Subject: Toy quadcopter for next autumn

We supply toys to a large retail chain under its own label. They want a small four-rotor toy drone that can carry a clip-on camera: 100,000 a year. The chain reopens the price every spring, so we need to buy at 11 dollars ex works, with cell, without handset or camera.

With its blades turning it must stay inside a square of 340 mm and a height of 135 mm. It may weigh 150 g without the camera. We want 0.12 hours of hover, about seven minutes, from one 3.7 V lithium cell at 15 W. Our charger is separate, so a child must be able to take the cell out by hand with the camera still on. Control range is 50 m, in dry weather, indoors or in the garden.

The camera exists already. It weighs 10 g, hangs 50 mm below its mount and is 40 mm wide and long, centred on the mount. It has four studs with 2 mm necks, 35.2 mm apart across the craft and 18 mm fore and aft, whose heads pass a 4 mm hole. Its lead ends in a three-pin JST PH plug and draws 0.25 A. Our blade guards exist too: each has a tongue 12 mm wide, 3.3 mm thick and 10 mm deep, and a 1.7 mm screw 15.4 mm from the rotor's axis.

It will be flown badly. It should survive a 0.5 m fall onto its feet. Parents must be able to change blades and worn gears with one small screwdriver, and a spare blade must not fit where it doesn't belong. EN 71-1 and EN IEC 62115 apply.

The maker is a toy moulder with its own assembly line. His tools may have one sliding core at most, and nobody solders on the line.

**Design reasoning**

## What has to be lifted, and for how long

I set 120 g for the craft, so 130 g with the camera. Each rotor then hovers at 30 to 33 gf, and needs a good margin above that to climb and to correct a tilt. A fall of 0.5 m brings 0.13 kg × 9.81 × 0.5 m = 0.64 J, possibly onto one side. Crashes, not lift, will size the structure.

## Large slow blades or small fast ones

The simplest drive puts a 65 mm propeller straight on a small brushed motor. The ideal hover power is T^1.5/√(2ρA). At 30 gf that is 1.8 W a rotor for 65 mm, against 0.86 W for 135 mm. The small blades would need about twice the cell, and the mass grows with it.

I take 135 mm propellers with neighbouring axes 165 mm apart. They sweep 300 mm and pass each other with 30 mm to spare. At the limit of 340 mm, 170 mm blades on 170 mm spacing would just touch.

A brushless motor could turn such a blade directly, but it needs a three-phase bridge of six transistors. A brushed motor needs one. The price of 11 dollars decides for four brushed coreless motors, 8.5 × 20 mm, with a gear stage.

## One rotor's drive

The stage has 9 and 54 teeth of module 0.4, so 6:1. I estimate 44 gf at 5 mN m on the rotor, and 57 gf at 6.4 mN m and 5,900 rpm; both are still to be tested. With 90 % gear efficiency, 0.78 mN m an ampere and 0.15 A idle:

- 5 mN m takes 5/(6 × 0.9 × 0.78) + 0.15 = 1.3 A.
- 6.4 mN m takes 1.7 A, the motor's full-power current.
- The board limits each motor to 3 A, which gives 12 mN m.

At that peak the teeth carry 12/(0.9 × 10.8) = 1.2 N. The pinion is acetal and the gear nylon.

The shaft is 2 mm nominal, in two oiled bronze bushes. At full speed the gear loads the lower bush with about 0.85 N, or 0.17 N/mm². At 0.62 m/s that gives 0.11 N/mm² · m/s, far below the 1.8 or so such bushes take.

## Gear below, motor upright

The gear could sit at the top of the pod, under the blades. Then every gear change would mean opening the shell. I put it at the bottom, behind a small cover, with the motor upright beside the shaft and its pinion down. With the cover and an E-clip off, the gear drops out below and the shaft lifts out above. The price is a cap on each pod for the motor's upper end, at 102 mm; the blades pass about 10 mm over it.

One glass-filled nylon carrier holds motor and bushes, so a single moulding sets the gears' 12.8 mm centre distance.

## Blades that can't be mixed up

Two rotors turn each way, so that their torques cancel. A nylon sleeve on each shaft carries the propeller on flats: two on clockwise rotors, three on the others. A wrong blade stops 10.6 mm short of its seat, where no screw can hold it.

## Where the cell goes

A hatch in the belly would need no sliding core, but the camera hangs there and would have to come off at every charge. I spend the one permitted slide on a tunnel from the rear. It is 26 mm wide at its closed end and passes between the camera's keyholes. A side-hinged door closes it.

The cell is 600 mAh at 25C, so it can give 15 A. Four motors at their limit, with the rest, take 12.4 A. Placed this way, its middle lies 15 mm behind the craft's. That alone moves the balance by 15.5 × 15/120 = 2 mm, which the rear rotors carry.

## Shells and skids

Two ABS shells, 0.9 mm thick, meet at 87 mm above the ground and form body, arms and pods. Lift bends an arm's neck by 0.56 N × 33 mm = 18 N mm. Even the lower half alone, with a section modulus near 30 mm³, sees only 0.6 N/mm². All features draw straight up or down, except the cell's tunnel and doorway.

The camera sets the legs' height. The belly is at 66 mm, so the 50 mm camera clears the floor by about 16 mm. Four separate legs would each take a hard landing alone. Two U-shaped skids join them in pairs, and each moulds lying flat, without a slide. They are nylon, which stands more stress before it yields than polypropylene.

## How the pieces are made

At 100,000 a year, moulding pays for every plastic piece of our own except the circuit boards and the door's foam pad, which is die cut. The propellers are polypropylene, which bends where a stiffer plastic would snap. The rotor shaft is cold headed, as turning its 3.2 mm collar from bar would cut away over half the metal. Motors, bushes, washers, clips, cell, switch and connectors are bought. All 42 screws are the same 1.7 × 5 thread-forming type, so there are no inserts and one driver fits them all.

## Board and wires

One board, 48 × 50 mm, carries controller, radio, sensors and the four motor stages. A tongue at its rear holds the cell's socket toward the door. The antenna is a quarter wave at 2.4 GHz, 31 mm of wire.

Every lead arrives with its plug on, so nothing is soldered on the line. In each arm the motor's wires are pinched in slots of two ribs, and a fork on the carrier holds them upright while the cap comes down. If a motor stays above 2.2 A for half a second, a blade is blocked and all four stop.

## Assembly and repair

Lenses, lamp boards, switch and camera socket go into the lower shell first, then the four finished drives, the flight board and the plugs. The cell slides in and the door stands on its lower pin. The upper shell traps the door's upper pin and is screwed from below. Gear covers, skids and propellers follow.

A blade costs one screw to change, and a gear two screws and the clip. A worn motor, or the pinion pressed on its shaft, costs more: the propellers come off, then eight shell screws.

## Check against the brief

- Size: met. 300 mm over the turning blades, of 340; 119 mm high, of 135.
- Mass: met. 120 g estimated, of 150; a heavy build of 132 g would still pass.
- Hover for 0.12 h at 15 W: to be tested. At 120 g I expect 4 A, so 15 W and 0.6 × 0.8/4 = 0.12 h with a fifth left in the cell. There is no slack: at 132 g it is 0.10 to 0.11 h, and the camera shortens it too. Both need a larger cell and bay.
- Camera of 10 g: met for mount (35.2 × 18 mm), plug and ground clearance (16 mm). How well the 1.9 mm detents hold its 2 mm necks is to be tested. At full speed the lift is 228 gf for 130 g, by estimate.
- Guards: met at nominal size, but closely. For a tongue of 12 × 3.3 mm the slot is 3.6 mm high, and narrows from 12.5 mm at the seam to 12.1 mm at its top. The tongue's end clears the carrier by 0.4 mm. The buyer must give its tolerance.
- Cell out by hand with the camera on: met for access. Whether a child can pull the plug, whose grip ends 6 mm inside the doorway, is to be tested. If not, it needs a pull tab.
- Range of 50 m, indoors and in a dry garden: to be tested.
- Fall of 0.5 m: to be tested. The skids' stress at 0.64 J has to be worked out first. In a crash on the blades the shaft is a weak spot. It bends at about 0.74 mm³ × 1,200 N/mm² / 24 mm = 37 N if hardened, and must be thicker unless the blades give way first.
- Blade changes with one screwdriver, and blades that can't be swapped: met.
- Gear changes at home: to be tested. The screws are easy, but a parent must also prise off a 4 mm clip and press it back with the screwdriver's tip. If that proves too hard, a screw must replace the clip, and the 2 mm shaft must be thicker to take it. A spare pinion must come on its motor.
- EN 71-1 and EN IEC 62115: to be tested. The door opens without a tool, and that point should go to the laboratory first. Should it fail, the latch must take a second movement.
- One slide a tool, no soldering on the line: met.
- 11 dollars: not costed, which must be done before release. Brushed motors, one main board, one screw type and moulds with a single slide between them serve it.

design.py (build123d, millimetres) builds the pieces and their assembly, and ends with product, the parts list, where each made piece names the folder of its shop programs. Its other words: bodies: what moves as one, the first standing still; joins: how the copies of a body hold; joints: a tree, each at 0 in the pose drawn; after: joints that move first; holds_by: the pair that keeps a setting, or hand, or load; stops: copies that meet at the end of a range; couples: gears, screws, belts and cables; cables: drawn only; order: each copy with the way it comes from, and how far; show: about six seconds of the product at work; comes_out: pulls right out; limbs: a latch, tab or flap that bends as part of its piece; yearly: how many are made in a year; spec: the ratings, loads, sizes and flows of such a product; turn: leaves its place by turning; drives: what moves each axis; tools: tool points with their payload; balances: it walks, flies, swims or balances; tolerances: datums, sizes and fits that matter, by piece. Part 1 of 2:

FILE: design.py
"""Toy quadcopter: two moulded shells, four geared coreless drives, two skids and one cell. The nose points to -y."""

import functools
import math
from bisect import bisect

from build123d import *


# ---- Layout. Along an arm, x runs outward from the middle of the craft.
SPACING = 165
ROTOR = SPACING / math.sqrt(2)
ARMS = (-45, -135, 135, 45)  # front left, front right, rear right, rear left
PARKED = (41, 48, 34, 45)  # each propeller's angle from +x
SEAM = 87
WALL = 0.9
DRAFT = 0.6  # on bosses, ribs and cores
SHUT_OFF = 3  # where steel meets steel in the moulds

# ---- Skin of the shells: (along the arm, size there). 1 is the upper half, -1 the lower.
POD_R = 13.5
ARM_RIM = [(70, 10.4), (84, 9.4), (100, 10.3), (110, 12.5), (ROTOR, POD_R)]
NOSE_RIM = [(30, 30), (41.3, 18.7), (56, 12.3), *ARM_RIM]
FLANK_RIM = [(25.5, 25.5), (40, 15.9), (56, 11.9), *ARM_RIM]
RIDGE = {1: [(0, 22.6), (16, 22.1), (34, 20.2), (53, 17.4), (71, 14.6), (90, 11.2), (104, 8.8), (ROTOR, 8)],
         -1: [(0, 19.5), (30, 17.3), (45, 14.4), (58, 12), (70, 10.2), (90, 8.2), (100, 7.9), (ROTOR, 6)]}
FULLNESS = {1: [(0, 2), (50, 2), (85, 2.2), (102, 3), (ROTOR, 4.4)],  # 2 is an ellipse, 4 nearly square
            -1: [(0, 2.2), (60, 2.2), (100, 2.3), (ROTOR, 2.9)]}
LEAN = 0.04  # the skin's draft at the seam, as a share of its width

# ---- Screws: 1.7 x 5 thread-forming throughout
SCREW_D, SCREW_L, HEAD_D, HEAD_H = 1.7, 5, 3.2, 1.4
PILOT, CLEAR, BOSS, WELL = 1.4, 2.0, 3.6, 3.6
GRIP = 1.1  # plastic under a head
SPIGOT = 0.8  # the upper shell's bosses enter the lower's
ARM_SCREW = 87
BODY_SCREW = (31, 11)

# ---- Pods
CAP_D, CAP_TOP, CAP_IN = 13.3, 102, 13.5
CAP_SLOT, CAP_SLOT_Z = 1.5, 97.5
GUARD_SLOT = (12.5, 3.6)
POD_BOTTOM, COVER_T = 71, 1
BARREL_R, LOBE_R, BARREL_DRAFT = 12.6, 6.3, 1
COVER_POSTS = (15.4, -21.9)  # from the rotor's axis
EAR_D, EAR_H = 5.3, 4
RIB_AT = 77
WIRE_Y, WIRE_Z, WIRE_D, WIRE_SLOT = 5, 83.3, 0.8, 1.5  # slots pinch the motor's pair, beside the arm's screw and under the seam

# ---- Drive
MODULE, PINION_TEETH, GEAR_TEETH, PINION_SHIFT, THINNING = 0.4, 9, 54, 0.4, 0.03
CENTRES = 12.8
MOTOR_D, MOTOR_L, MOTOR_Z, MOTOR_SHAFT_D, MOTOR_SHAFT_L = 8.5, 20, 78, 1, 5
PINION_L, PINION_OD, PINION_FLOOR = 4.5, 4.64, 0.6
PINION_BORE, PINION_BORE_TOLERANCE, PINION_GRIP = 0.95, 0.03, 2.4
PINION_Z = MOTOR_Z - MOTOR_SHAFT_L - PINION_FLOOR
GEAR_Z, GEAR_HUB_L, GEAR_HUB_D, GEAR_FACE = 73.8, 3.8, 4.6, 2.2
GEAR_RIM, GEAR_TEETH_Z, GEAR_WEB_Z = MODULE * GEAR_TEETH / 2 - 1.5, 0.3, 0.9  # the heights count from the hub's lower end
BORE, SHAFT_D, SHAFT_L, COLLAR = 2, 1.96, 30, (3.2, 0.6)  # the shaft's length counts from the gear up
SHAFT_FLAT, KNURL_L = 0.65, 6  # from the axis; the flat drives the gear
GROOVE_D, CLIP_D, CLIP_T, SHAFT_TAIL = 1.5, 4, 0.4, 1.1  # E-clip DIN 6799 1.5
BUSH_D, BUSH_L, WASHER_T = 4, 2.5, 0.3
FLOAT = 0.3  # the rotor's end float, set by collar and clip
LOWER_BUSH_Z, COLLAR_Z = GEAR_Z + GEAR_HUB_L + WASHER_T + FLOAT, 93.2
SLEEVE_Z, SLEEVE_FLOOR = COLLAR_Z + COLLAR[1], GEAR_Z + SHAFT_L + 0.6  # the sleeve is pressed home on the collar
TIGHT, BUSH_TIGHT, CRUSH = 0.08, 0.04, 0.09
SLEEVE_BORE_TOLERANCE = 0.035  # the sleeve grips its knurl at either limit, damp and warm too
CARRIER_SCREW, PEG_D, KEEL = (-16.5, 6.6), 1.5, (13.4, 1.3, 3.6)  # the keel's reach, thickness and depth
STEM_D, SLEEVE_D, SLEEVE_FLAT, FLAT_L = 3.6, 4.3, 1.72, 11
CW_FLATS, CCW_FLATS = 2, 3  # a propeller goes only on a rotor of its own hand

# ---- Propeller. Heights count from its seat on the sleeve.
PROP_Z, PROP_R = 115.7, 67.5
HUB_D, HUB_BOTTOM, HUB_TOP = 6.4, -15.2, 3.1
BLADE = [(0, 1.8, 0, 0, 1.6), (7, 1.7, 12, 0.9, 1.3), (14, 1.6, 15, 1.1, 1.1), (22.5, 1.5, 14.5, 1.1, 1), (34, 1.5, 13.5, 1.1, 0.9),
         (46, 1.4, 13, 1.1, 0.85), (58, 1.3, 11, 1.1, 0.8), (70, 1.1, 9, 1.1, 0.75), (80, 1, 8, 1.1, 0.75)]  # radius, height, slope, droop at 10 mm, thickness
PLANFORM = [(0, -2.6), (22, -4.4), (PROP_R, -4), (PROP_R - 1, 5), (22.5, 17.3), (11.5, 6.8), (0, 2.2)]  # the leading edge lies at -y
BLADE_BAND = 30

# ---- Battery box, bay and door
BELLY = 66
FLOOR = BELLY + WALL
BOX_TOP = (17, 22.2, 38, 42.7, 42.8, 42.7)  # half of the panel, half width, side's end, panel's corner, panel's middle, rear
BOX_BOTTOM = (15.6, 21.6, 36.2, 40.9, 42.2, 42.3)
NOSE_BLEND = 4
REAR_CORNER = 1.2
HINGE_X, HINGE_Y, PIN_D, KNUCKLE_D, LUG_D = -17.5, 42.8, 2, 3, 4.4  # the door swings sideways, and so stays open
DOOR_T, DOOR_GAP, DOOR_OPEN = 1.2, 0.2, 145
DOOR_Y, SILL_Z, LUG_Z = HINGE_Y - DOOR_T, FLOOR + 0.3, BELLY + 2.5
FOAM, FOAM_X, FOAM_SQUEEZE = (16, 7, 6), -4, 1  # soft polyurethane, 15 kPa at that squeeze: under 2 N on the latch
CELL, CELL_REAR, CELL_LEADS_X = (25, 43, 9), DOOR_Y - FOAM[2] + FOAM_SQUEEZE, 9.5
BAY, BAY_FRONT = (26, 10), CELL_REAR - CELL[1]  # width and height at its closed end, with room for the cell to swell
MOUTH_Y, FUNNEL = 29, (1.5, 3)  # the mouth widens by so much a side, over that length
CELL_Z = FLOOR + (DOOR_Y - BAY_FRONT) * math.tan(math.radians(DRAFT))
JAMB_X, JAMB_Y, JAMB_TOP = 19.3, 41, 82
LATCH_T, LATCH_Y, LATCH_X, HOOK, TAB_L = 1, 29.8, 13.5, 0.8, 3
NOTCH_R, NOTCH_Y = 29, 24  # a thumb's notch under the cell, shut by the door's foot
SWITCH_Y, SWITCH_Z, SWITCH_HOLES, SWITCH_TRAVEL, SWITCH_PLATE = -35.6, 72, 15, 3, 0.5
CAMERA_Y, CAMERA_SOCKET = -26.5, (7.9, 4.5, 6)  # JST PH, 3 pins
KEYHOLES, KEYHOLE = (17.6, 9), (4, 1.9, 2.2, 4)  # for a camera's four 2 mm studs: entry, detent, seat and slide

# ---- Skids
PAD_Z, PAD_Y, PAD_END, PAD_R = 68.3, 30, 39.2, 5.5
SKID_X, SKID_SCREW_X, SKID_WALL, SKID_FLANGE = 36.5, 25.5, 0.8, 1.6
SKID_PATH = [(PAD_Y, PAD_Z), (31.6, 58), (37, 43), (40.5, 27), (40.6, 12), (37, 4.8), (29, 2.4)]
SKID_WIDTH = [(0, 4.8), (25, 5.9), (45, 7.4), (60, 8.2), (PAD_Z, 8.6)]  # height, width fore and aft
SKID_CHEEK = [(0, 0.75), (22, 0.95), (42, 1.35), (54, 1.5), (PAD_Z, 1.1)]  # the channel's side walls
SKID_OUTSIDE = [(0, 39.8), (25, 40), (46, 40.2), (60, 39), (PAD_Z, 38.7)]
SKID_INSIDE = [(0, 35.7), (30, 35.7), (46, 35.4), (58, 33.8), (PAD_Z, 32.7)]
GUSSET = [(15, 35.85), (30, 35.85), (42, 35.7), (48, 35.1), (56, 32.5), (63, 29.8), (PAD_Z, 28)]  # it runs on down the leg as a rib
SKID_PEG, SKID_LAND, FLANGE_HALF = (2.4, 5, 6), 0.12, 3.1
FLANGE_Z = PAD_Z + 1  # the drafted flange lies in a pocket of the pad, against a land

# ---- Lamps
LAMP_AT, LENS_D, LENS_TIP = 62, 4.1, 72.8
LENS_Z, LENS_FLANGE = 79.3, 1  # its seat
LAMP_Z, LAMP_BOARD = 80.5, (22, 7, 0.8)
LAMP_SCREW, LAMP_PEG, LAMP_WIRES = -8, 8.2, (-4.2, 2.1)  # from the lens

# ---- Flight board
BOARD, BOARD_Z = (48, 50, 1), 80.5
BOARD_TOP = BOARD_Z + BOARD[2]
TONGUE, BOARD_CORNER = (10, 6), 2  # it carries the battery's socket to the door
BOARD_HALF = [(BOARD[0] / 2, -BOARD[1] / 2), (BOARD[0] / 2, BOARD[1] / 2), (TONGUE[0] / 2, BOARD[1] / 2), (TONGUE[0] / 2, BOARD[1] / 2 + TONGUE[1])]
BOARD_OUTLINE = [*BOARD_HALF, *((-x, y) for x, y in reversed(BOARD_HALF))]
BOARD_HOLES = [(15, -22), (-15, -22), (-18, 22), (18, 22)]  # the front pair is closer, so that it fits one way only
STAGES = [(1, -1), (-1, -1), (-1, 1), (1, 1)]  # the corner of each arm's motor stage
MOTOR_SOCKET_AT, LAMP_SOCKET_AT, FRONT_SOCKET_AT = (19.2, 9.4), (16.5, 2.2), (20, -17.9)
ANTENNA_PAD, ANTENNA_L, WIRE_HOLE = (7.5, -20.5), 31, 0.6
# Sockets: length, width, height, wall, pins, pitch, and the height with the plug in
MOTOR_SOCKET = (7.4, 5.8, 7, 0.7, 2, 2.5, 9.8)  # JST XH
SWITCH_SOCKET = (4.5, 3.5, 4.5, 0.45, 2, 1.5, 5.8)  # JST ZH
LAMP_SOCKET = (4.25, 3.2, 4.2, 0.4, 2, 1.25, 5.7)  # Molex PicoBlade
LEAD_SOCKET = (5.5, 3.2, 4.2, 0.4, 3, 1.25, 5.7)  # Molex PicoBlade, for the camera socket's lead
BATTERY_SOCKET, BATTERY_PITCH, PLUG_IN, PLUG_GRIP = (6.4, 8, 4.4), 3, 4.5, 5  # A30
BATTERY_SOCKET_Y = CELL_REAR - PLUG_GRIP  # its mouth faces the door


def lean(length, degrees=DRAFT):
    return abs(length) * math.tan(math.radians(degrees))


def stud(d, z0, z1, x=0, y=0, draft=DRAFT):
    """A round that is d across at z0 and narrows toward z1; a negative draft widens it."""
    foot = Plane((x, y, z0), z_dir=(0, 0, z1 - z0))
    return Solid.make_cone(d / 2, d / 2 - lean(z1 - z0, draft), abs(z1 - z0), foot) if draft else Solid.make_cylinder(d / 2, abs(z1 - z0), foot)


def oblong(x0, x1, y0, y1, z, grow=0):
    with BuildSketch(Plane.XY.offset(z)) as sketch:
        with Locations(((x0 + x1) / 2, (y0 + y1) / 2)):
            Rectangle(abs(x1 - x0) + 2 * grow, abs(y1 - y0) + 2 * grow)
    return sketch.sketch


def slab(x0, x1, y0, y1, z0, z1, draft=DRAFT):
    """A block of that plan at z0, which narrows toward z1; a negative draft widens it."""
    with BuildPart() as block:
        loft([oblong(x0, x1, y0, y1, z0), oblong(x0, x1, y0, y1, z1, -lean(z1 - z0, draft))], ruled=True)
    return block.part


def outline(points, plane=Plane.XZ):
    with BuildSketch(plane) as sketch:
        with BuildLine():
            Polyline(points, close=True)
        make_face()
    return sketch.sketch


def four(x, y):
    return [(x * a, y * b) for a, b in STAGES]


def on_arm(k, along, across=0, z=0):
    return Rot(0, 0, ARMS[k]) * Pos(along, across, z)


SHELL_SCREWS = [*four(ARM_SCREW / math.sqrt(2), ARM_SCREW / math.sqrt(2)), *four(*BODY_SCREW)]


def curve(points, slope=0):
    """A size along a smooth line through a table's points; it starts at that slope and ends level."""
    fine = Edge.make_spline(points, [Vector(1, slope).normalized(), Vector(1, 0)]).positions([k / 800 for k in range(801)])
    stations = [p.X for p in fine]

    def size(x):
        if x >= stations[-1] - 1e-6:
            return points[-1][1]
        a, b = fine[(k := max(bisect(stations, x), 1)) - 1], fine[k]
        return a.Y + (b.Y - a.Y) * (x - a.X) / (b.X - a.X)
    return size


@functools.cache
def hull(half, inset=0):
    """The body above or below the seam: one arm lofted through arches from rim to rim, its pod's end revolved, and both mirrored. With inset, the room inside."""
    ridge, fullness = curve(RIDGE[half]), curve(FULLNESS[half])
    rims = {1: (NOSE_RIM[0][0], curve(NOSE_RIM, -1)), -1: (FLANK_RIM[0][0], curve(FLANK_RIM, -1))}
    root, step = (rims[1][0] + rims[-1][0]) / 2, 0.002

    def skin(side, u, v):
        """u runs from the waist to the pod's axis, v from the ridge to the rim."""
        start, width = rims[side]
        foot, top = start + (ROTOR - start) * u, root + (ROTOR - root) * u - root * (1 - u) ** 3
        power, low, high = fullness(top), 0, 1.5
        for _ in range(40):
            reach = (low + high) / 2
            out, up = reach * math.sin(v * math.pi / 2), reach * math.cos(v * math.pi / 2)
            along = top + out * (foot - top)
            low, high = (reach, high) if abs(out * along / foot / (1 - LEAN * up)) ** power + abs(up) ** power < 1 else (low, reach)
        return Vector(along, side * out * width(foot), SEAM + half * up * ridge(math.hypot(along, out * width(foot))))

    def down(side, u, v):
        return (skin(side, u, v + step) - skin(side, u, v - step)).normalized()

    def point(side, u, v):
        side = side if v else 1
        along = Vector(1, -side, 0) if u == 0 else Vector(1, 0, 0) if u == 1 else skin(side, u + step, v) - skin(side, u - step, v)
        normal = along.cross(down(side, u, v)).normalized() * side * half if u or v else Vector(0, 0, half)
        return skin(side, u, v) - Vector(normal.X, normal.Y * (v > 0), normal.Z * (v < 1)) * inset

    def half_arch(side, u):
        points = [point(side, u, k / 12) for k in range(13)]
        ways = [down(side, u, 0) * (points[1] - points[0]).length, down(side, u, 1) * (points[-1] - points[-2]).length]
        return Edge.make_spline(points, ways, parameters=list(range(13)), scale=False)

    stations = [k / 32 - 0.85 * math.sin(k * math.pi / 16) / math.tau for k in range(32)] + [1]
    arm = Shell.make_loft([Wire([half_arch(1, u), half_arch(-1, u)]) for u in stations])
    pod = Face.revolve(half_arch(-1, 1), 180, Axis((ROTOR, 0, 0), (0, 0, 1)))
    faces = [face.rotate(Axis.Z, 45) for face in (*arm.faces(), pod)]
    faces += [face.mirror(Plane.YZ) for face in faces]
    faces += [face.mirror(Plane.XZ) for face in faces]
    rim = Wire([edge for face in faces for edge in face.edges() if abs(edge.center().Z - SEAM) < 1e-4])
    return Solid(Shell([*faces, Face(rim)])).fix()


# ---------------------------------------------------------------- Upper shell

def motor_cap(inset=0):
    base = SEAM + 5 - inset
    with BuildPart() as cap:
        add(stud(CAP_D - 2 * inset + 2 * lean(inset, 2), base, CAP_TOP - inset, ROTOR - CAP_IN, draft=2))
        fillet(cap.edges().sort_by(Axis.Z)[-1], 0.3 if inset else 1)
    return cap.part


@functools.cache
def upper_forms():
    """The upper shell's skin, its room, what hangs below the seam, and the openings that core and cavity make."""
    with BuildPart() as skin:
        add(hull(1))
        with PolarLocations(0, 4, 45):
            add(motor_cap())
        add(stud(LUG_D, SEAM, SEAM + 3.2, HINGE_X, HINGE_Y, 2))  # the door's upper lug
    with BuildPart() as fittings:
        add([stud(BOSS, SEAM - SPIGOT, SEAM + 22, x, y, -DRAFT) for x, y in SHELL_SCREWS])
        add([stud(PILOT, SEAM - SPIGOT, SEAM + 22, x, y) for x, y in SHELL_SCREWS], mode=Mode.SUBTRACT)
        with PolarLocations(0, 4, 45):
            add(slab(RIB_AT - 0.4, RIB_AT + 0.4, -12, 12, SEAM + 8, SEAM + 16, -DRAFT))
        with PolarLocations(ROTOR, 4, 45):  # a ring over the carrier's tube holds it down against the rotor's lift
            add(stud(SLEEVE_D + 2.5, COLLAR_Z - 0.1, SEAM + 9, draft=-DRAFT))
        with PolarLocations(ROTOR - CAP_IN, 4, 45), PolarLocations(0, 4, 45):  # ribs keep the motor in its seat
            add(slab(3, CAP_D / 2, -0.45, 0.45, MOTOR_Z + MOTOR_L + 0.3, CAP_TOP, -DRAFT))
        add(slab(-10, 10, -BOX_TOP[3] + WALL + 0.2, -BOX_TOP[3] + 2 * WALL + 0.2, SEAM - 1.2, SEAM + 12, -DRAFT))  # a lip locates the nose
        add(stud(LUG_D - 0.3, SEAM, SEAM + 12, HINGE_X, HINGE_Y, -DRAFT))
    with BuildPart() as room:
        add(hull(1, WALL))
        with PolarLocations(0, 4, 45):
            add(motor_cap(WALL))
        add(fittings.part, mode=Mode.SUBTRACT)
    with BuildPart() as below:
        add(fittings.part)
        split(bisect_by=Plane.XY.offset(SEAM), keep=Keep.BOTTOM)
    with BuildPart() as slots:
        with PolarLocations(ROTOR, 4, 45):
            add(slab(9, 15, -GUARD_SLOT[0] / 2, GUARD_SLOT[0] / 2, SEAM, SEAM + GUARD_SLOT[1], SHUT_OFF))
        add(stud(PIN_D + 0.3, SEAM, SEAM + 2.3, HINGE_X, HINGE_Y))
    with BuildPart() as holes:
        with PolarLocations(ROTOR, 4, 45):
            add(stud(SLEEVE_D + 0.7, SEAM + 5.8, SEAM + 9, draft=-SHUT_OFF))
        with PolarLocations(ROTOR - CAP_IN, 4, 45):  # slots cool the motor's brushes
            with PolarLocations(0, 4):
                add(slab(4.6, 7.2, -CAP_SLOT / 2, CAP_SLOT / 2, CAP_SLOT_Z, CAP_TOP + 0.5, -SHUT_OFF))
    return skin.part, room.part, below.part, slots.part, holes.part


def make_upper_shell():
    skin, room, below, slots, holes = upper_forms()
    with BuildPart() as shell:
        add(skin)
        add(room, mode=Mode.SUBTRACT)
        add(below)
        add([slots, holes], mode=Mode.SUBTRACT)
    return shell.part


# ---------------------------------------------------------------- Lower shell

def box_sizes(z):
    return [a + (b - a) * (z - BELLY) / (SEAM - BELLY) for a, b in zip(BOX_BOTTOM, BOX_TOP)]


def box_plan(z, inset):
    panel, half, side, corner, middle, rear = box_sizes(z)
    panel, side, cut = panel - 0.4 * inset, side - 0.4 * inset, REAR_CORNER - 0.6 * inset
    half, corner, middle, rear = half - inset, corner - inset, middle - inset, rear - inset
    with BuildSketch(Plane.XY.offset(z)) as plan:
        with BuildLine():
            ThreePointArc((-panel, -corner), (0, -middle), (panel, -corner))
            Polyline((panel, -corner), (half, -side), (half, rear - cut), (half - cut, rear), (cut - half, rear), (-half, rear - cut), (-half, -side), (-panel, -corner))
        make_face()
        fillet(plan.vertices().filter_by_position(Axis.Y, -middle, 0), NOSE_BLEND - inset)
    return plan.sketch


def pad_plan(z, inset):
    r, end = PAD_R + lean(z - PAD_Z, 10) - inset, PAD_END + lean(z - PAD_Z, 18) - inset
    with BuildSketch(Plane.XY.offset(z)) as plan:
        SlotOverall(2 * end, 2 * r)
    return plan.sketch


def pod_plan(z, inset=0):
    """The gear's barrel with the motor's lobe, about the rotor's axis."""
    grow = math.tan(math.radians(BARREL_DRAFT)) * (z - POD_BOTTOM - COVER_T) - inset
    with BuildSketch(Plane.XY.offset(z)) as plan:
        Circle(BARREL_R + grow)
        with Locations((-CENTRES, 0)):
            Circle(LOBE_R + grow)
    return plan.sketch


def barrel(z0, z1, inset=0):
    grow = math.tan(math.radians(BARREL_DRAFT)) * (z0 - POD_BOTTOM - COVER_T) - inset
    with BuildPart() as body:
        add([stud(2 * (r + grow), z0, z1, x, draft=-BARREL_DRAFT) for r, x in ((BARREL_R, 0), (LOBE_R, -CENTRES))])
    return body.part


def belly(inset=0):
    """The battery box, with a pad for each leg."""
    with BuildPart() as body:
        loft([box_plan(BELLY + inset, inset), box_plan(SEAM, inset)], ruled=True)
        for y in (PAD_Y, -PAD_Y):
            loft([Pos(0, y) * pad_plan(z, inset) for z in (PAD_Z + inset, SEAM - 6 + inset)], ruled=True)
    return body.part


def pod_barrel():
    ears = POD_BOTTOM + EAR_H
    with BuildPart() as pod:
        add(barrel(POD_BOTTOM + COVER_T, SEAM - 1))
        add([stud(BOSS + 0.1, ears, SEAM, COVER_POSTS[0], draft=-DRAFT), stud(BOSS + 0.1, ears, SEAM - 6, COVER_POSTS[1], draft=-DRAFT)])
        add(slab(BARREL_R - 0.4, COVER_POSTS[0] - 1, -0.6, 0.6, ears, SEAM, -DRAFT))
        add(slab(BARREL_R - 0.4, COVER_POSTS[0] - 0.3, -1.5, 1.5, SEAM - KEEL[2] - WALL, SEAM, -DRAFT))  # round the carrier's keel
        add(slab(COVER_POSTS[1] + 1, -CENTRES - LOBE_R + 0.4, -0.6, 0.6, ears, SEAM - 6, -DRAFT))
    return pod.part


def arm_fittings():
    """Inside an arm: the lamp's seat and posts, two ribs with slots for the motor's wires, and the carrier's bosses"""
    with BuildPart() as fittings:
        add(stud(LENS_D + 2.2, LENS_Z, BELLY, LAMP_AT, draft=-DRAFT))
        add([stud(d, LAMP_Z, BELLY, LAMP_AT + x, draft=-DRAFT) for d, x in ((BOSS, LAMP_SCREW), (2.4, LAMP_PEG))])
        add(stud(PEG_D, LAMP_Z, LAMP_Z + 1.4, LAMP_AT + LAMP_PEG))
        add(stud(PILOT, LAMP_Z, BELLY, LAMP_AT + LAMP_SCREW), mode=Mode.SUBTRACT)
        add([slab(x - 0.35, x + 0.35, -12, 12, SEAM - 1, BELLY, -DRAFT) for x in (RIB_AT, ARM_SCREW)])
        side = [(WIRE_SLOT / 2 - 0.02, WIRE_Z - WIRE_D / 2), (WIRE_SLOT / 2 + 0.02, SEAM - 1.6), (WIRE_SLOT / 2 + 1, SEAM - 0.6)]
        extrude(outline([(WIRE_Y + a * y, z) for a in (1, -1) for y, z in side[::a]], Plane.YZ.offset(RIB_AT - 2)), ARM_SCREW - RIB_AT + 4, dir=(1, 0, 0), mode=Mode.SUBTRACT)
        add(slab(ROTOR + BARREL_R - 1, ROTOR + POD_R, -1.5, 1.5, SEAM, SEAM - KEEL[2] - WALL, -DRAFT))
        for y in (CARRIER_SCREW[1], -CARRIER_SCREW[1]):
            add(stud(BOSS, SEAM, POD_BOTTOM + 6, ROTOR + CARRIER_SCREW[0], y, -DRAFT))
            add(stud(PILOT, SEAM, SEAM - 4.6, ROTOR + CARRIER_SCREW[0], y), mode=Mode.SUBTRACT)
    return fittings.part


def around_socket(gap, z0, z1):
    a, b = (size / 2 + gap for size in CAMERA_SOCKET[:2])
    return slab(-a, a, CAMERA_Y - b, CAMERA_Y + b, z0, z1, -DRAFT)


def around_flange(y, gap, z0, z1):
    return slab(SKID_SCREW_X - 2.4 - min(gap, 0.3 + WALL), SKID_X + gap / 2, y - FLANGE_HALF - gap, y + FLANGE_HALF + gap, z0, z1, -DRAFT)


def across_bay(x0, x1, z0, z1, y):
    return outline([(x0, z0), (x1, z0), (x1, z1), (x0, z1)], Plane.XZ.offset(-y))


def bay(wall=0):
    """The cell's tunnel, which widens toward the door and ends in a funnel; with wall, its outside"""
    def section(y, flare):
        grow = lean(y - BAY_FRONT)
        half, top = BAY[0] / 2 + grow + flare + wall, CELL_Z + BAY[1] + grow + flare + wall
        foot, floor = (half + lean(top - BELLY), BELLY) if wall else (half, CELL_Z - grow)
        return outline([(-foot, floor), (foot, floor), (half, top), (-half, top)], Plane.XZ.offset(-y))

    stations = [(BAY_FRONT - wall, 0), (MOUTH_Y - FUNNEL[1], 0), (MOUTH_Y, FUNNEL[0])] if wall else [(BAY_FRONT, 0), (MOUTH_Y - FUNNEL[1], 0), (MOUTH_Y, FUNNEL[0]), (DOOR_Y, FUNNEL[0])]
    with BuildPart() as tunnel:
        loft([section(*station) for station in stations], ruled=True)
    return tunnel.part


def thumb_notch(gap=0):
    """Its sides are arcs about the hinge and its mirror image, so that the door's foot swings out of it"""
    with BuildSketch(Plane.XY.offset(BELLY)) as plan:
        add(oblong(-JAMB_X, JAMB_X, NOTCH_Y + gap, HINGE_Y - 0.4, 0))
        for side in (1, -1):
            with Locations((side * HINGE_X, HINGE_Y)):
                Circle(NOTCH_R - gap, mode=Mode.INTERSECT)
    return plan.sketch


def hinge_lug():
    with BuildPart() as lug:
        with BuildSketch(Plane.XY.offset(BELLY)):
            with Locations((HINGE_X, HINGE_Y - 1)):
                SlotCenterToCenter(2, LUG_D, rotation=90)
        extrude(amount=LUG_Z - BELLY)
    return lug.part


def doorway(end):
    """The bay, the thumb's notch and the opening in the rear wall, out to y = end"""
    start = JAMB_Y - 0.6
    with BuildPart() as opening:
        loft([across_bay(-JAMB_X - more, JAMB_X + more, BELLY, SEAM, y) for y in (start, end) for more in [lean(y - start)]], ruled=True)
        add([slab(-25, 25, start - 1, DOOR_Y, BELLY - 1, SILL_Z, 0), hinge_lug()], mode=Mode.SUBTRACT)
        add(bay())
        extrude(thumb_notch(), SILL_Z - BELLY + 0.5)
    return opening.part


def body_fittings():
    """Inside the body: the sockets of the skids, the bay, the door's sill and jamb, the camera socket's well, and posts for board and switch"""
    with BuildPart() as fittings:
        for y in (PAD_Y, -PAD_Y):
            add(slab(SKID_X - SKID_PEG[0] / 2 - 1, PAD_END + 3, y - SKID_PEG[1] / 2 - 1, y + SKID_PEG[1] / 2 + 1, PAD_Z + SKID_PEG[2] + 0.2, BELLY, -DRAFT))
            add([stud(BOSS, PAD_Z + SCREW_L - 0.2, BELLY, SKID_SCREW_X, y, -DRAFT), around_flange(y, PAD_R - FLANGE_HALF, FLANGE_Z + 0.3 + WALL, BELLY)])
            add([slab(SKID_SCREW_X - a, SKID_SCREW_X + b, y - c, y + c, PAD_Z + SCREW_L - 0.6, BELLY, -DRAFT) for a, b, c in ((0.45, 0.45, 8), (0, 9.5, 0.45))])
        mirror(about=Plane.YZ)
        add([bay(WALL), slab(-BAY[0] / 2 - 3, BAY[0] / 2 + 3, MOUTH_Y - 1, HINGE_Y, SILL_Z, BELLY, 0), slab(-25, 25, JAMB_Y - 1, HINGE_Y, SILL_Z, BELLY, 0), hinge_lug()])
        add(slab(JAMB_X - 1, JAMB_X + 4, JAMB_Y, HINGE_Y + 1, JAMB_TOP, BELLY, -DRAFT))
        add(slab(-6.1, 6.1, SWITCH_Y - 4.4, SWITCH_Y + 4.4, FLOOR + 2.4, BELLY, -SHUT_OFF))
        add(around_socket(WALL + 0.1, BELLY + CAMERA_SOCKET[2] + WALL, BELLY))
        posts = [(x, y, BOARD_Z) for x, y in BOARD_HOLES] + [(x * SWITCH_HOLES / 2, SWITCH_Y, SWITCH_Z) for x in (1, -1)]
        add([stud(BOSS, z, BELLY, x, y, -DRAFT) for x, y, z in posts])
        add([stud(PILOT, z, BELLY, x, y) for x, y, z in posts], mode=Mode.SUBTRACT)
        add([stud(WELL + 2 * WALL, SEAM, BELLY, x, y, -DRAFT) for x, y in SHELL_SCREWS])
        add([stud(BOSS + 0.2, SEAM - SPIGOT, SEAM, x, y, -10) for x, y in SHELL_SCREWS], mode=Mode.SUBTRACT)
    return fittings.part


def belly_holes():
    """What the cavity forms from below: screw wells, lamp holes, sockets, vents and the camera's keyholes"""
    seat, under = SEAM - SPIGOT - GRIP, BELLY - 0.5
    with BuildPart() as holes:
        entry, detent, rest, slide = KEYHOLE
        with Locations((KEYHOLES[0], KEYHOLES[1]), (KEYHOLES[0], -KEYHOLES[1])):  # the studs slide forward, past a detent
            add([stud(d, FLOOR + 0.1, under, 0, y, -SHUT_OFF) for d, y in ((rest, 0), (entry, slide))])
            add(slab(-detent / 2, detent / 2, 0, slide, FLOOR + 0.1, under, -DRAFT))
        for y in (PAD_Y, -PAD_Y):
            add(slab(SKID_X - SKID_PEG[0] / 2, SKID_X + SKID_PEG[0] / 2, y - SKID_PEG[1] / 2, y + SKID_PEG[1] / 2, PAD_Z + SKID_PEG[2] + 0.5, PAD_Z - 0.5, -DRAFT))
            add(around_flange(y, 0.3, FLANGE_Z + 0.3, PAD_Z - 0.5))
            add(stud(BOSS + 0.6, FLANGE_Z + 0.3, FLANGE_Z, SKID_SCREW_X, y), mode=Mode.SUBTRACT)
            add(stud(PILOT, FLANGE_Z, PAD_Z + SCREW_L, SKID_SCREW_X, y))
        mirror(about=Plane.YZ)
        add([slab(-4.5, 4.5, y - 0.7, y + 0.7, CELL_Z + 0.3, under, -SHUT_OFF) for y in range(-2, 22, 5)])
        add(stud(PIN_D + 0.3, LUG_Z + 0.2, under, HINGE_X, HINGE_Y, -DRAFT))
        a, b, roof = LEAD_SOCKET[0] / 2 + 0.2, LEAD_SOCKET[1] / 2 + 0.2, BELLY + CAMERA_SOCKET[2]
        add([around_socket(0.1, roof, under), slab(-a, a, CAMERA_Y - b, CAMERA_Y + b, roof + WALL + 0.3, roof - 0.5, -SHUT_OFF)])  # the lead's plug passes the well's roof
        add(slab(-5.2, 5.2, SWITCH_Y - 3.5, SWITCH_Y + 3.5, BELLY + 2.4, under, -SHUT_OFF))
        add(slab(-3.4, 3.4, SWITCH_Y - 1.9, SWITCH_Y + 1.9, FLOOR + 2.7, under, -SHUT_OFF))
        add([stud(WELL, seat, under, x, y, -DRAFT) for x, y in SHELL_SCREWS])
        add([stud(1.7, BOARD_Z - SCREW_L, under, x, y, -DRAFT) for x, y in BOARD_HOLES])
        add([stud(CLEAR, seat, SEAM - SPIGOT, x, y, 0) for x, y in SHELL_SCREWS])
        with PolarLocations(0, 4, 45):
            add(stud(LENS_D + 0.2, LENS_Z, under, LAMP_AT, draft=-DRAFT))
            add([stud(PILOT, POD_BOTTOM + EAR_H - 0.5, SEAM - depth, ROTOR + x) for x, depth in zip(COVER_POSTS, (SCREW_L, 6.5))])
    return holes.part


@functools.cache
def lower_forms():
    """The lower shell's skin, its room, and the openings that core and cavity make; a slide makes the doorway."""
    with BuildPart() as skin:
        add([hull(-1), belly(), hinge_lug()])
        with PolarLocations(ROTOR, 4, 45):
            add(pod_barrel())
    with BuildPart() as fittings:
        add(body_fittings())
        with PolarLocations(0, 4, 45):
            add(arm_fittings())
    with BuildPart() as room:
        add([hull(-1, WALL), belly(WALL)])
        add(fittings.part, mode=Mode.SUBTRACT)
    with BuildPart() as windows:
        with PolarLocations(ROTOR, 4, 45):
            add(barrel(POD_BOTTOM + COVER_T, SEAM, WALL))
            add(slab(BARREL_R - 2, KEEL[0] + 0.1, -KEEL[1] / 2, KEEL[1] / 2, SEAM - KEEL[2], SEAM, -1.5))
            add(stud(PILOT, SEAM, SEAM - SCREW_L, COVER_POSTS[0]))  # for a guard's screw
    return skin.part, room.part, windows.part, belly_holes()


def make_lower_shell():
    skin, room, windows, holes = lower_forms()
    with BuildPart() as shell:
        add(skin)
        add(room, mode=Mode.SUBTRACT)
        add(windows, mode=Mode.SUBTRACT)
        add(holes, mode=Mode.SUBTRACT)
        add(doorway(HINGE_Y + LUG_D), mode=Mode.SUBTRACT)
    return shell.part


def make_gear_cover():
    """About the rotor's axis, from the pod's underside."""
    with BuildPart() as cover:
        extrude(Pos(0, 0, -POD_BOTTOM - COVER_T) * pod_plan(POD_BOTTOM + COVER_T), COVER_T)
        for inset, mode in ((WALL + 0.15, Mode.ADD), (2 * WALL + 0.15, Mode.SUBTRACT)):  # the locating lip
            extrude(Pos(0, 0, -POD_BOTTOM) * pod_plan(POD_BOTTOM + COVER_T, inset), 1.2, mode=mode)
        extrude(oblong(COVER_POSTS[1], COVER_POSTS[0], -EAR_D / 2 + 0.3, EAR_D / 2 - 0.3, 0), COVER_T)
        add([stud(EAR_D, 0, EAR_H, x, draft=1) for x in COVER_POSTS])
        add([stud(WELL - 0.1, 0, EAR_H - GRIP, x, draft=1) for x in COVER_POSTS], mode=Mode.SUBTRACT)
        add([stud(CLEAR, 0, EAR_H, x, draft=0) for x in COVER_POSTS], mode=Mode.SUBTRACT)
    return cover.part


def latch_band():
    """The height that the latch keeps to, as it tapers into the body."""
    low, high, less = SILL_Z + DOOR_GAP, SEAM - DOOR_GAP, lean(HINGE_Y - LATCH_Y + 1, SHUT_OFF)
    with BuildPart() as band:
        loft([across_bay(LATCH_X - 1, JAMB_X + 4, low, high, HINGE_Y), across_bay(LATCH_X - 1, JAMB_X + 4, low + less, high - less, LATCH_Y - 1)], ruled=True)
    return band.part


def make_battery_door():
    """A ribbed plate on upright pins. Its U-shaped latch hooks square behind the jamb, so that a push from inside can't open it; a tab presses it free"""
    top, edge, catch, root = SEAM - DOOR_GAP, JAMB_X - 0.3, JAMB_Y - 0.3, LATCH_X + LATCH_T
    bend = LATCH_X + 0.2 + 3 * LATCH_T
    latch = [(LATCH_X, HINGE_Y), (LATCH_X + 0.2, LATCH_Y), (bend - 0.1, LATCH_Y), (edge - 0.7, catch - 3.3), (JAMB_X + HOOK, catch - 0.4), (JAMB_X + HOOK, catch), (edge, catch), (edge - 0.05, HINGE_Y),
             (edge - LATCH_T, HINGE_Y), (edge - LATCH_T - 0.05, catch), (bend - LATCH_T + 0.1, LATCH_Y + LATCH_T), (root + 0.2, LATCH_Y + LATCH_T), (root, HINGE_Y)]
    with BuildPart() as door:
        extrude(outline(latch, Plane.XY.offset(BELLY)), SEAM - BELLY, dir=(0, 0, 1))
        add(latch_band(), mode=Mode.INTERSECT)
        loft([across_bay(edge - LATCH_T + less, edge - 0.05 - less, BELLY + 5 + 20 * less, top - 4 - 20 * less, y) for y, less in ((HINGE_Y, 0), (HINGE_Y + TAB_L, 0.04))], ruled=True)
        clear = HINGE_X + LUG_D / 2 + DOOR_GAP
        extrude(outline([(clear, BELLY), (LATCH_X + 0.3, BELLY), (LATCH_X + 0.3, top), (HINGE_X, top), (HINGE_X, LUG_Z), (clear, LUG_Z)], Plane.XZ.offset(-DOOR_Y)), DOOR_T, dir=(0, 1, 0))
        with Locations((HINGE_X, HINGE_Y)):
            r, pin = KNUCKLE_D / 2, PIN_D / 2
            add(revolve(outline([(0, BELLY + 0.2), (pin - 0.3, BELLY + 0.2), (pin, BELLY + 0.5), (pin, LUG_Z), (r, LUG_Z), (r, top), (pin, top), (pin, SEAM + 1.7), (pin - 0.3, SEAM + 2), (0, SEAM + 2)]), Axis.Z, mode=Mode.PRIVATE))
        loft([across_bay(HINGE_X + 1.6 + more, LATCH_X + 0.3, top - 1.1 + less, top - 0.1 - less, y) for y, less, more in ((DOOR_Y, 0, 0), (DOOR_Y - 3, 0.05, 2))], ruled=True)
        with BuildPart() as foot:
            extrude(thumb_notch(0.3), SILL_Z - BELLY)
            extrude(outline([(DOOR_Y, BELLY), (DOOR_Y, SILL_Z), (NOTCH_Y, SILL_Z - 0.16), (NOTCH_Y, BELLY + 0.16)], Plane.YZ), JAMB_X, both=True, mode=Mode.INTERSECT)
    return door.part


# ---------------------------------------------------------------- Skid

def skid_section(plane, width, inside, outside, draft):
    """Round toward the outside of the parting, and drafted toward the inside."""
    rim, crown = width / 2 - (SKID_X - inside) * math.tan(math.radians(draft)), outside - SKID_X
    arc = [(SKID_X + crown * math.sin(t) ** 0.8, math.copysign(abs(math.cos(t)) ** 0.8, math.cos(t)) * width / 2) for t in (0.5, 1.05, math.pi / 2, math.pi - 1.05, math.pi - 0.5)]
    with BuildSketch(plane) as section:
        with BuildLine():
            Spline((SKID_X, width / 2), *arc, (SKID_X, -width / 2), tangents=((1, -0.04), (-1, -0.04)), tangent_scalars=(1, 1))
            Polyline((SKID_X, -width / 2), (inside, -rim), (inside, rim), (SKID_X, width / 2))
        make_face()
    return section.sketch


@functools.cache
def skid_forms():
    """The left skid as a solid, and the ribbed channel that cores it out from the inside."""
    width, inside, outside, gusset = curve(SKID_WIDTH), curve(SKID_INSIDE), curve(SKID_OUTSIDE), curve(GUSSET)
    cheek = curve(SKID_CHEEK)
    points = [(0, y, z) for y, z in SKID_PATH]
    with BuildLine() as path:
        Spline(points, tangents=((0, 0, -1), (0, -1, 0)))
        Line(points[-1], (0, 0, points[-1][2]))
        mirror(about=Plane.XZ)
    line = path.wire()

    def across(share):
        return Plane(line @ share, x_dir=(1, 0, 0), z_dir=line % share)

    def leg(shares, inset):
        planes = [across(share) for share in shares]
        return [skid_section(p, width(p.origin.Z) - 2 * cheek(p.origin.Z) * bool(inset), inside(p.origin.Z) - inset, outside(p.origin.Z) - inset, -1.5 if inset else 1.5) for p in planes]

    def flange(y, end):
        """The leg's top, which reaches inward to its screw."""
        return [outline([(y + a * (FLANGE_HALF + grow), FLANGE_Z + (grow if b else -SKID_FLANGE - grow)) for a, b in ((-1, 0), (1, 0), (1, 1), (-1, 1))], Plane.YZ.offset(x))
                for x in (SKID_SCREW_X - 2.4, end) for grow in [(x - SKID_SCREW_X) * SKID_LAND / (SKID_X - SKID_SCREW_X)]]

    shares = [k / 48 for k in range(49)]
    with BuildPart() as webs:
        for end in (0, 1):
            planes = [across(abs(end - share)) for share in (0.003, 0.025, 0.05, 0.075, 0.1, 0.125, 0.15, 0.175, 0.2, 0.23)]
            loft([outline([(gusset(z), -0.48), (outside(z) - 0.5, -0.62), (outside(z) - 0.5, 0.62), (gusset(z), 0.48)], p) for p in planes for z in [p.origin.Z]])
    with BuildPart() as ribs:
        for k in range(9):
            p = across(0.14 + 0.09 * k)
            extrude(outline([(33, -0.35), (42, -0.5), (42, 0.5), (33, 0.35)], Plane(p.origin, p.x_dir, p.y_dir)), 4, both=True)
        for y in (PAD_Y, -PAD_Y):
            loft(flange(y, 42), ruled=True)
    with BuildPart() as channel:
        loft(leg([0.003 + 0.994 * share for share in shares], SKID_WALL))
        add(webs.part, mode=Mode.SUBTRACT)
        add(ribs.part, mode=Mode.SUBTRACT)
    with BuildPart() as tops:
        for y in (PAD_Y, -PAD_Y):
            loft(flange(y, SKID_X), ruled=True)
            add([stud(CLEAR, FLANGE_Z - 2, FLANGE_Z + 1, SKID_SCREW_X, y, 0), slab(SKID_SCREW_X - 3, SKID_SCREW_X, y - CLEAR / 2, y + CLEAR / 2, FLANGE_Z - 2, FLANGE_Z + 1, 0)], mode=Mode.SUBTRACT)
            add(slab(SKID_X - SKID_PEG[0] / 2, SKID_X + SKID_PEG[0] / 2, y - SKID_PEG[1] / 2, y + SKID_PEG[1] / 2, PAD_Z - 0.5, PAD_Z + SKID_PEG[2], 2))
    with BuildPart() as body:
        loft(leg(shares, 0))
        add(webs.part)
        add(tops.part)
    return body.part, channel.part


def make_skid():
    body, channel = skid_forms()
    with BuildPart() as skid:
        add(body)
        add(channel, mode=Mode.SUBTRACT)
    return skid.part


# ---------------------------------------------------------------- Propeller

def blade_sheet(depth=None):
    """The twisted, cambered sheet from which a blade is cut; with depth, all that lies under its middle, down to there."""
    sections = []
    for x, height, slope, droop, thickness in BLADE:
        fall, sag = math.tan(math.radians(slope)) * BLADE_BAND, droop * (BLADE_BAND / 10) ** 2
        camber = [(-BLADE_BAND, height + fall - sag), (0, height + sag), (BLADE_BAND, height - fall - sag)]
        top, bottom = ([(y, z + side * thickness / 2) for y, z in camber] for side in (0 if depth else 1, -1))
        with BuildSketch(Plane.YZ.offset(x)) as section:
            with BuildLine():
                Bezier(*top)
                if depth:
                    Polyline(top[0], (-BLADE_BAND, depth), (BLADE_BAND, depth), top[-1])
                else:
                    Bezier(*bottom)
                    Line(top[0], bottom[0])
                    Line(top[-1], bottom[-1])
            make_face()
        sections.append(section.sketch)
    with BuildPart() as sheet:
        loft(sections)
    return sheet.part


def sleeve_form(flats, play=0):
    """The sleeve inside the hub, with the flats that drive it."""
    with BuildPart() as form:
        add(stud(SLEEVE_D + 2 * play, HUB_BOTTOM, 0))
        with PolarLocations(0, flats):
            add(slab(SLEEVE_FLAT + play, 4, -3, 3, 0, 8 * play - FLAT_L), mode=Mode.SUBTRACT)
    return form.part


@functools.cache
def propeller_forms():
    """The clockwise propeller as a solid, and the screw's recess from above."""
    with BuildSketch(Plane.XY.offset(HUB_BOTTOM)) as plan:
        with BuildLine():
            Polyline(PLANFORM, close=True)
        make_face()
        for corner, radius in zip(PLANFORM[1:6], (60, 2.5, 4.5, 3.5, 14)):
            fillet(plan.vertices().sort_by_distance(corner)[0], radius)
    with BuildPart() as blade:
        extrude(plan.sketch, 25, dir=(0, 0, 1))
        add(blade_sheet(), mode=Mode.INTERSECT)
    with BuildPart() as hub:
        revolve(outline([(0, HUB_BOTTOM), (HUB_D / 2 - lean(HUB_BOTTOM), HUB_BOTTOM), (HUB_D / 2, 0.3), (HUB_D / 2, HUB_TOP), (0, HUB_TOP)]), Axis.Z)
        fillet(hub.edges().sort_by(Axis.Z)[-1], 0.4)
    with BuildPart() as body:
        add(hub.part)
        with PolarLocations(0, 2):
            add(blade.part)
    with BuildPart() as recess:
        add([stud(WELL - 0.1, GRIP, HUB_TOP, draft=-1), stud(CLEAR, 0, GRIP, draft=0)])
    return body.part, recess.part


def propeller(flats):
    body, recess = propeller_forms()
    with BuildPart() as part:
        add(body)
        add([sleeve_form(flats, 0.05), recess], mode=Mode.SUBTRACT)
    return part.part


def make_propeller_cw():
    return propeller(CW_FLATS)


def make_propeller_ccw():
    with BuildPart() as part:  # the other hand, so that the rotors' torques cancel
        add(propeller(CCW_FLATS))
        mirror(about=Plane.XZ, mode=Mode.REPLACE)
    return part.part


# ---------------------------------------------------------------- Drive

def shaft_sleeve(flats):
    foot, floor = SLEEVE_Z - PROP_Z, SLEEVE_FLOOR - PROP_Z
    with BuildPart() as sleeve:
        add([sleeve_form(flats), stud(STEM_D, HUB_BOTTOM, foot)])
        add([stud(SHAFT_D - 0.02, foot, floor - KNURL_L - 1, draft=0), stud(SHAFT_D - TIGHT, floor - KNURL_L - 1, floor, draft=0), stud(PILOT, 0, floor)], mode=Mode.SUBTRACT)
        chamfer(sleeve.edges().filter_by(GeomType.CIRCLE).group_by(Axis.Z)[0].sort_by(SortBy.RADIUS)[0], 0.3)
    return sleeve.part


def make_shaft_sleeve():
    return shaft_sleeve(CW_FLATS)


def make_shaft_sleeve_ccw():
    return shaft_sleeve(CCW_FLATS)


def carrier_holes():
    """The seats that open upward and those that open downward, about the rotor's axis from the seam."""
    top, bottom, face = COLLAR_Z - SEAM, LOWER_BUSH_Z - SEAM, MOTOR_Z - SEAM
    seat, can = (BUSH_D - BUSH_TIGHT) / 2, MOTOR_D / 2 + 0.04
    with BuildPart() as upward:
        revolve(Pos(-CENTRES, 0) * outline([(0, face), (can, face), (can + lean(3.1 - face), 3.1), (can + 0.4, 3.5), (0, 3.5)]), Axis((-CENTRES, 0, 0), (0, 0, 1)))
        with Locations((-CENTRES, 0)), PolarLocations(0, 3):  # the bore is clear of the can; three straight ribs grip it over their length
            add(extrude(outline([((MOTOR_D - CRUSH) / 2, face), (can + 1, face), (can + 1, 3), (can + 0.2, 3), ((MOTOR_D - CRUSH) / 2, 2)]), 0.3, both=True, mode=Mode.PRIVATE), mode=Mode.SUBTRACT)
        revolve(outline([(0, top - BUSH_L), (seat, top - BUSH_L), (seat, top - 0.5), (seat + 0.3, top), (0, top)]), Axis.Z)
        add([stud(CLEAR, 0, GRIP, CARRIER_SCREW[0], y * CARRIER_SCREW[1], 0) for y in (1, -1)])
    with BuildPart() as downward:
        revolve(outline([(0, bottom), (seat + 0.3, bottom), (seat, bottom + 0.5), (seat, bottom + BUSH_L), (0, bottom + BUSH_L)]), Axis.Z)
        add([stud(3.2, bottom + BUSH_L, top - BUSH_L, draft=1), stud(PINION_OD + 1, face - 1, face, -CENTRES)])
    return upward.part, downward.part


def carrier_body():
    top, bottom, floor = COLLAR_Z - SEAM - 0.2, LOWER_BUSH_Z - SEAM + 0.2, MOTOR_Z - SEAM - 1
    with BuildPart() as body:
        with BuildSketch():
            with Locations((-CENTRES / 2, 0)):
                SlotCenterToCenter(CENTRES, 3.8)
            for y in (CARRIER_SCREW[1], -CARRIER_SCREW[1]):
                SlotCenterPoint((CARRIER_SCREW[0] + 1.2, y * 0.68), (CARRIER_SCREW[0], y), 3.9)
        extrude(amount=GRIP)
        for d, x, ends in ((BUSH_D + 2.2, 0, (top, bottom)), (MOTOR_D + 2.2, -CENTRES, (3.5, floor))):
            add([stud(d, 0, z, x) for z in ends])
        add(slab(-CENTRES, 0, -0.6, 0.6, 0, bottom + 1))
        add(slab(0, KEEL[0], -KEEL[1] / 2, KEEL[1] / 2, 0, -KEEL[2], 1.5))  # it stands in a slot of the pod, under the guard's way
        for side in (1, -1):  # a fork holds the wires upright beside the can while the cap comes down
            add(slab(-CENTRES - MOTOR_D / 2 - 2.7, -CENTRES - MOTOR_D / 2 - 0.5, side * WIRE_SLOT / 2, side * (WIRE_SLOT / 2 + WALL), 0, 8))
    return body.part


def make_drive_carrier():
    with BuildPart() as carrier:
        add(carrier_body())
        add(list(carrier_holes()), mode=Mode.SUBTRACT)
    return carrier.part


def toothed(teeth, shift, outside, z=0):
    """Involute teeth of 20 degrees, the first along +x."""
    pitch, angle = MODULE * teeth / 2, math.radians(20)
    base, root = pitch * math.cos(angle), pitch - MODULE * (1.25 - shift)
    thickness = MODULE * (math.pi / 2 + 2 * shift * math.tan(angle)) - THINNING

    def flank(r, side):
        roll = math.acos(min(base / r, 1))
        turn = thickness / (2 * pitch) + math.tan(angle) - angle - math.tan(roll) + roll
        return r * math.cos(turn), side * r * math.sin(turn)

    start = max(base, root)
    radii = [start, (start + outside / 2) / 2, outside / 2]
    with BuildSketch() as tooth:
        with BuildLine():
            for side in (1, -1):
                ThreePointArc(*(flank(r, side) for r in radii))
            Line(flank(radii[2], 1), flank(radii[2], -1))
            Polyline(flank(start, 1), flank(root - 0.2, 1), flank(root - 0.2, -1), flank(start, -1))
        make_face()
    with BuildSketch(Plane.XY.offset(z)) as wheel:
        Circle(root)
        with PolarLocations(0, teeth):
            add(tooth.sketch)
    return wheel.sketch


def make_main_gear():
    pocket, top = GEAR_WEB_Z - GEAR_TEETH_Z, GEAR_TEETH_Z + GEAR_FACE
    with BuildPart() as gear:
        extrude(toothed(GEAR_TEETH, 0, MODULE * (GEAR_TEETH + 2), GEAR_TEETH_Z), GEAR_FACE)
        add([stud(2 * GEAR_RIM, GEAR_TEETH_Z, GEAR_WEB_Z, draft=5), stud(2 * GEAR_RIM, top, top - pocket, draft=5)], mode=Mode.SUBTRACT)
        add([stud(GEAR_HUB_D, GEAR_WEB_Z, end, draft=1) for end in (0, GEAR_HUB_L)])
        with PolarLocations(5.8, 6):
            Cylinder(2.1, 10, mode=Mode.SUBTRACT)
        add(gear_bore(), mode=Mode.SUBTRACT)
    return gear.part


def gear_bore():
    """A push fit with a flat, and a lead-in at the top."""
    r, flat = SHAFT_D / 2 + 0.01, SHAFT_FLAT + 0.01
    with BuildPart() as bore:
        revolve(outline([(0, 0), (r, 0), (r, GEAR_HUB_L - 0.3), (r + 0.3, GEAR_HUB_L), (0, GEAR_HUB_L)]), Axis.Z)
        extrude(outline([(flat, 0), (flat + 1, 0), (flat + 1, GEAR_HUB_L), (flat + 0.3, GEAR_HUB_L), (flat, GEAR_HUB_L - 0.3)]), 2, both=True, mode=Mode.SUBTRACT)
    return bore.part

def make_pinion():
    """The motor's shaft ends on the floor of its bore"""
    land, guide = PINION_FLOOR + PINION_GRIP, MOTOR_SHAFT_D / 2 + 0.005
    with BuildPart() as pinion:
        extrude(toothed(PINION_TEETH, PINION_SHIFT, PINION_OD), PINION_L)
        revolve(outline([(0, PINION_FLOOR), (PINION_BORE / 2, PINION_FLOOR), (PINION_BORE / 2, land), (guide, land + 0.1), (guide, PINION_L - 0.3), (guide + 0.3, PINION_L), (0, PINION_L)]), Axis.Z, mode=Mode.SUBTRACT)
    return pinion.part


def shaft_profile():
    """As headed: radius, and height from the gear's lower end."""
    r, rim, seat = SHAFT_D / 2, COLLAR[0] / 2, COLLAR_Z - GEAR_Z
    return [(0, -SHAFT_TAIL), (r - 0.2, -SHAFT_TAIL), (r, 0.2 - SHAFT_TAIL), (r, seat), (rim - 0.15, seat), (rim, seat + 0.15), (rim, seat + COLLAR[1] - 0.15), (rim - 0.15, seat + COLLAR[1]),
            (r + 0.1, seat + COLLAR[1]), (r, seat + COLLAR[1] + 0.1), (r, SHAFT_L - 0.4), (r - 0.25, SHAFT_L), (0, SHAFT_L)]


def make_rotor_shaft():
    """With the clip off, the gear comes out through the pod's cover and the shaft through its top"""
    with BuildPart() as shaft:  # knurled under the sleeve
        revolve(outline(shaft_profile()), Axis.Z)
        revolve(outline([(GROOVE_D / 2, 0), (SHAFT_D, 0), (SHAFT_D, -CLIP_T - 0.05), (GROOVE_D / 2, -CLIP_T - 0.05)]), Axis.Z, mode=Mode.SUBTRACT)
        add(slab(SHAFT_FLAT, SHAFT_D, -SHAFT_D, SHAFT_D, -SHAFT_TAIL, GEAR_HUB_L + WASHER_T, 0), mode=Mode.SUBTRACT)
    return shaft.part


# ---------------------------------------------------------------- Lamps, boards and pad

def lens_forms():
    r, tip = LENS_D / 2, LENS_TIP - LENS_Z
    with BuildPart() as body:
        add([stud(LENS_D + 1.9, LENS_FLANGE, 0, draft=2), stud(LENS_D, 0, tip)])
        fillet(body.edges().sort_by(Axis.Z)[0], r - 0.2)
    with BuildPart() as hollow:  # its flared mouth takes the LED
        add([stud(2, LENS_FLANGE, tip + 1.1), stud(3.1, LENS_FLANGE, LENS_FLANGE - 0.7, draft=42)])
        fillet(hollow.edges().sort_by(Axis.Z)[0], 0.7)
    return body.part, hollow.part


def make_lamp_lens():
    body, hollow = lens_forms()
    with BuildPart() as lens:
        add(body)
        add(hollow, mode=Mode.SUBTRACT)
    return lens.part


def make_lamp_board():
    with BuildPart() as board:
        with BuildSketch():
            RectangleRounded(*LAMP_BOARD[:2], 1)
            for x, d in ((LAMP_SCREW, CLEAR), (LAMP_PEG, PEG_D + 0.2)):
                with Locations((x, 0)):
                    Circle(d / 2, mode=Mode.SUBTRACT)
        extrude(amount=LAMP_BOARD[2])
    return board.part


def make_flight_board():
    with BuildPart() as board:
        with BuildSketch() as plan:
            Polygon(*BOARD_OUTLINE, align=None)
            fillet(plan.vertices(), BOARD_CORNER)
            with Locations(BOARD_HOLES):
                Circle(CLEAR / 2 + 0.1, mode=Mode.SUBTRACT)
            with Locations(ANTENNA_PAD):
                Circle(WIRE_HOLE / 2, mode=Mode.SUBTRACT)
        extrude(amount=BOARD[2])
    return board.part


def make_foam_pad():
    with BuildPart() as pad:
        with BuildSketch():
            RectangleRounded(*FOAM[:2], 1)
        extrude(amount=FOAM[2])
    return pad.part


# ---------------------------------------------------------------- Bought parts

def make_screw():
    with BuildPart() as screw:
        revolve(outline([(0, -SCREW_L), (0.15, -SCREW_L), (SCREW_D / 2, 1.4 - SCREW_L), (SCREW_D / 2, 0), (HEAD_D / 2, 0), (HEAD_D / 2, 0.8), (1.1, HEAD_H), (0, HEAD_H)]), Axis.Z)
        add([slab(-a, a, -b, b, HEAD_H, 0.6, 8) for a, b in ((0.9, 0.25), (0.25, 0.9))], mode=Mode.SUBTRACT)
    return screw.part


def ring(outside, bore, length):
    with BuildPart() as part:
        with BuildSketch():
            Circle(outside / 2)
            Circle(bore / 2, mode=Mode.SUBTRACT)
        extrude(amount=length)
    return part.part


def make_bush():
    return ring(BUSH_D, BORE, BUSH_L)


def make_thrust_washer():
    return ring(5, 2.2, WASHER_T)


def make_gear_clip():
    with BuildPart() as clip:
        add(ring(CLIP_D, GROOVE_D, CLIP_T))
        extrude(oblong(0, CLIP_D, -0.64, 0.64, 0), CLIP_T, mode=Mode.SUBTRACT)
    return clip.part


def make_motor():
    with BuildPart() as can:
        add(stud(MOTOR_D, 0, MOTOR_L, draft=0))
        chamfer(can.edges().filter_by(GeomType.CIRCLE), 0.3)
        add(stud(MOTOR_SHAFT_D + 0.04, 0, MOTOR_L - 2, draft=0), mode=Mode.SUBTRACT)
    return can.part


def make_motor_shaft():
    with BuildPart() as shaft:
        add(stud(MOTOR_SHAFT_D, -MOTOR_SHAFT_L, MOTOR_L - 2.1, draft=0))
    return shaft.part


def make_cell():
    with BuildPart() as cell:
        Box(*CELL, align=(Align.CENTER, Align.MAX, Align.MIN))
        fillet(cell.edges().filter_by(Axis.Y), 1.5)
    return cell.part


def make_switch():
    with BuildPart() as switch:  # SS12F15
        extrude(oblong(-9.7, 9.7, -2.85, 2.85, 0), SWITCH_PLATE)
        extrude(oblong(-5.4, 5.4, -2.85, 2.85, 0), 5.2)
        with Locations((0, 0, 5.2)), GridLocations(3, 0, 3, 1):
            Box(0.9, 0.4, 2.5, align=(Align.CENTER, Align.CENTER, Align.MIN))
        with GridLocations(SWITCH_HOLES, 0, 2, 1):
            Cylinder(CLEAR / 2, 2, mode=Mode.SUBTRACT)
        extrude(oblong(-1.5 - SWITCH_TRAVEL / 2, 1.5 + SWITCH_TRAVEL / 2, -1.55, 1.55, 0), 2.5, mode=Mode.SUBTRACT)
    return switch.part


def make_switch_slider():
    with BuildPart() as slider:
        extrude(oblong(-1.5, 1.5, -1.5, 1.5, -5.5), 7.95)
    return slider.part


def socket_form(length, width, height, wall, *_):
    """An upright socket with the slot that keys its plug; its pins aren't drawn"""
    a, b = length / 2 - wall, width / 2 - wall
    with BuildPart() as socket:
        Box(length, width, height, align=(Align.CENTER, Align.CENTER, Align.MIN))
        extrude(oblong(-a, a, -b, b, height / 4), height, mode=Mode.SUBTRACT)
        extrude(oblong(-0.6, 0.6, 0, width, height / 2), height, mode=Mode.SUBTRACT)
    return socket.part


def plug_form(length, width, height, wall, pins, pitch, mated):
    a, b = length / 2 - wall, width / 2 - wall
    with BuildPart() as plug:
        extrude(oblong(-a, a, -b, b, height / 4, 0.015), mated - height / 4)
        extrude(oblong(-length / 2, length / 2, -width / 2, width / 2, mated - 0.8), 0.8)
        extrude(oblong(-0.5, 0.5, 0, width / 2, height / 2 + 0.3), mated - height / 2 - 0.5)
    return plug.part


def make_motor_socket():
    return socket_form(*MOTOR_SOCKET)


def make_motor_plug():
    return plug_form(*MOTOR_SOCKET)


def make_lamp_socket():
    return socket_form(*LAMP_SOCKET)


def make_lamp_plug():
    return plug_form(*LAMP_SOCKET)


def make_switch_socket():
    return socket_form(*SWITCH_SOCKET)


def make_switch_plug():
    return plug_form(*SWITCH_SOCKET)


def make_camera_lead_socket():
    return socket_form(*LEAD_SOCKET)


def make_camera_lead_plug():
    return plug_form(*LEAD_SOCKET)


def make_camera_socket():
    return socket_form(*CAMERA_SOCKET, 0.55)


def make_antenna():
    """A quarter wave of insulated wire, bent over under the crown."""
    upright, radius = 16, 4
    with BuildPart() as wire:
        with BuildLine(Plane.XZ) as way:
            FilletPolyline((0, 0), (0, upright), (upright - ANTENNA_L - radius * (2 - math.pi / 2), upright), radius=radius)
        with BuildSketch():
            Circle(0.45)
        sweep(path=way.line)
        add(stud(WIRE_HOLE - 0.1, 0, -BOARD[2] - 0.8, draft=0))
    return wire.part


def battery_key(y, half=2.4):
    return outline([(-half, 0.8), (half, 0.8), (half, 2.8), (half - 0.8, 3.6), (-half, 3.6)], Plane.XZ.offset(-y))


def make_battery_socket():
    with BuildPart() as socket:  # its two angled pins aren't drawn
        extrude(oblong(-BATTERY_SOCKET[0] / 2, BATTERY_SOCKET[0] / 2, -BATTERY_SOCKET[1], 0, 0), BATTERY_SOCKET[2])
        extrude(battery_key(-PLUG_IN), PLUG_IN, dir=(0, 1, 0), mode=Mode.SUBTRACT)
    return socket.part


def make_battery_plug():
    with BuildPart() as plug:
        extrude(battery_key(-PLUG_IN, 2.42), PLUG_IN, dir=(0, 1, 0))
        extrude(oblong(-BATTERY_SOCKET[0] / 2, BATTERY_SOCKET[0] / 2, 0, PLUG_GRIP, 0), BATTERY_SOCKET[2])
    return plug.part
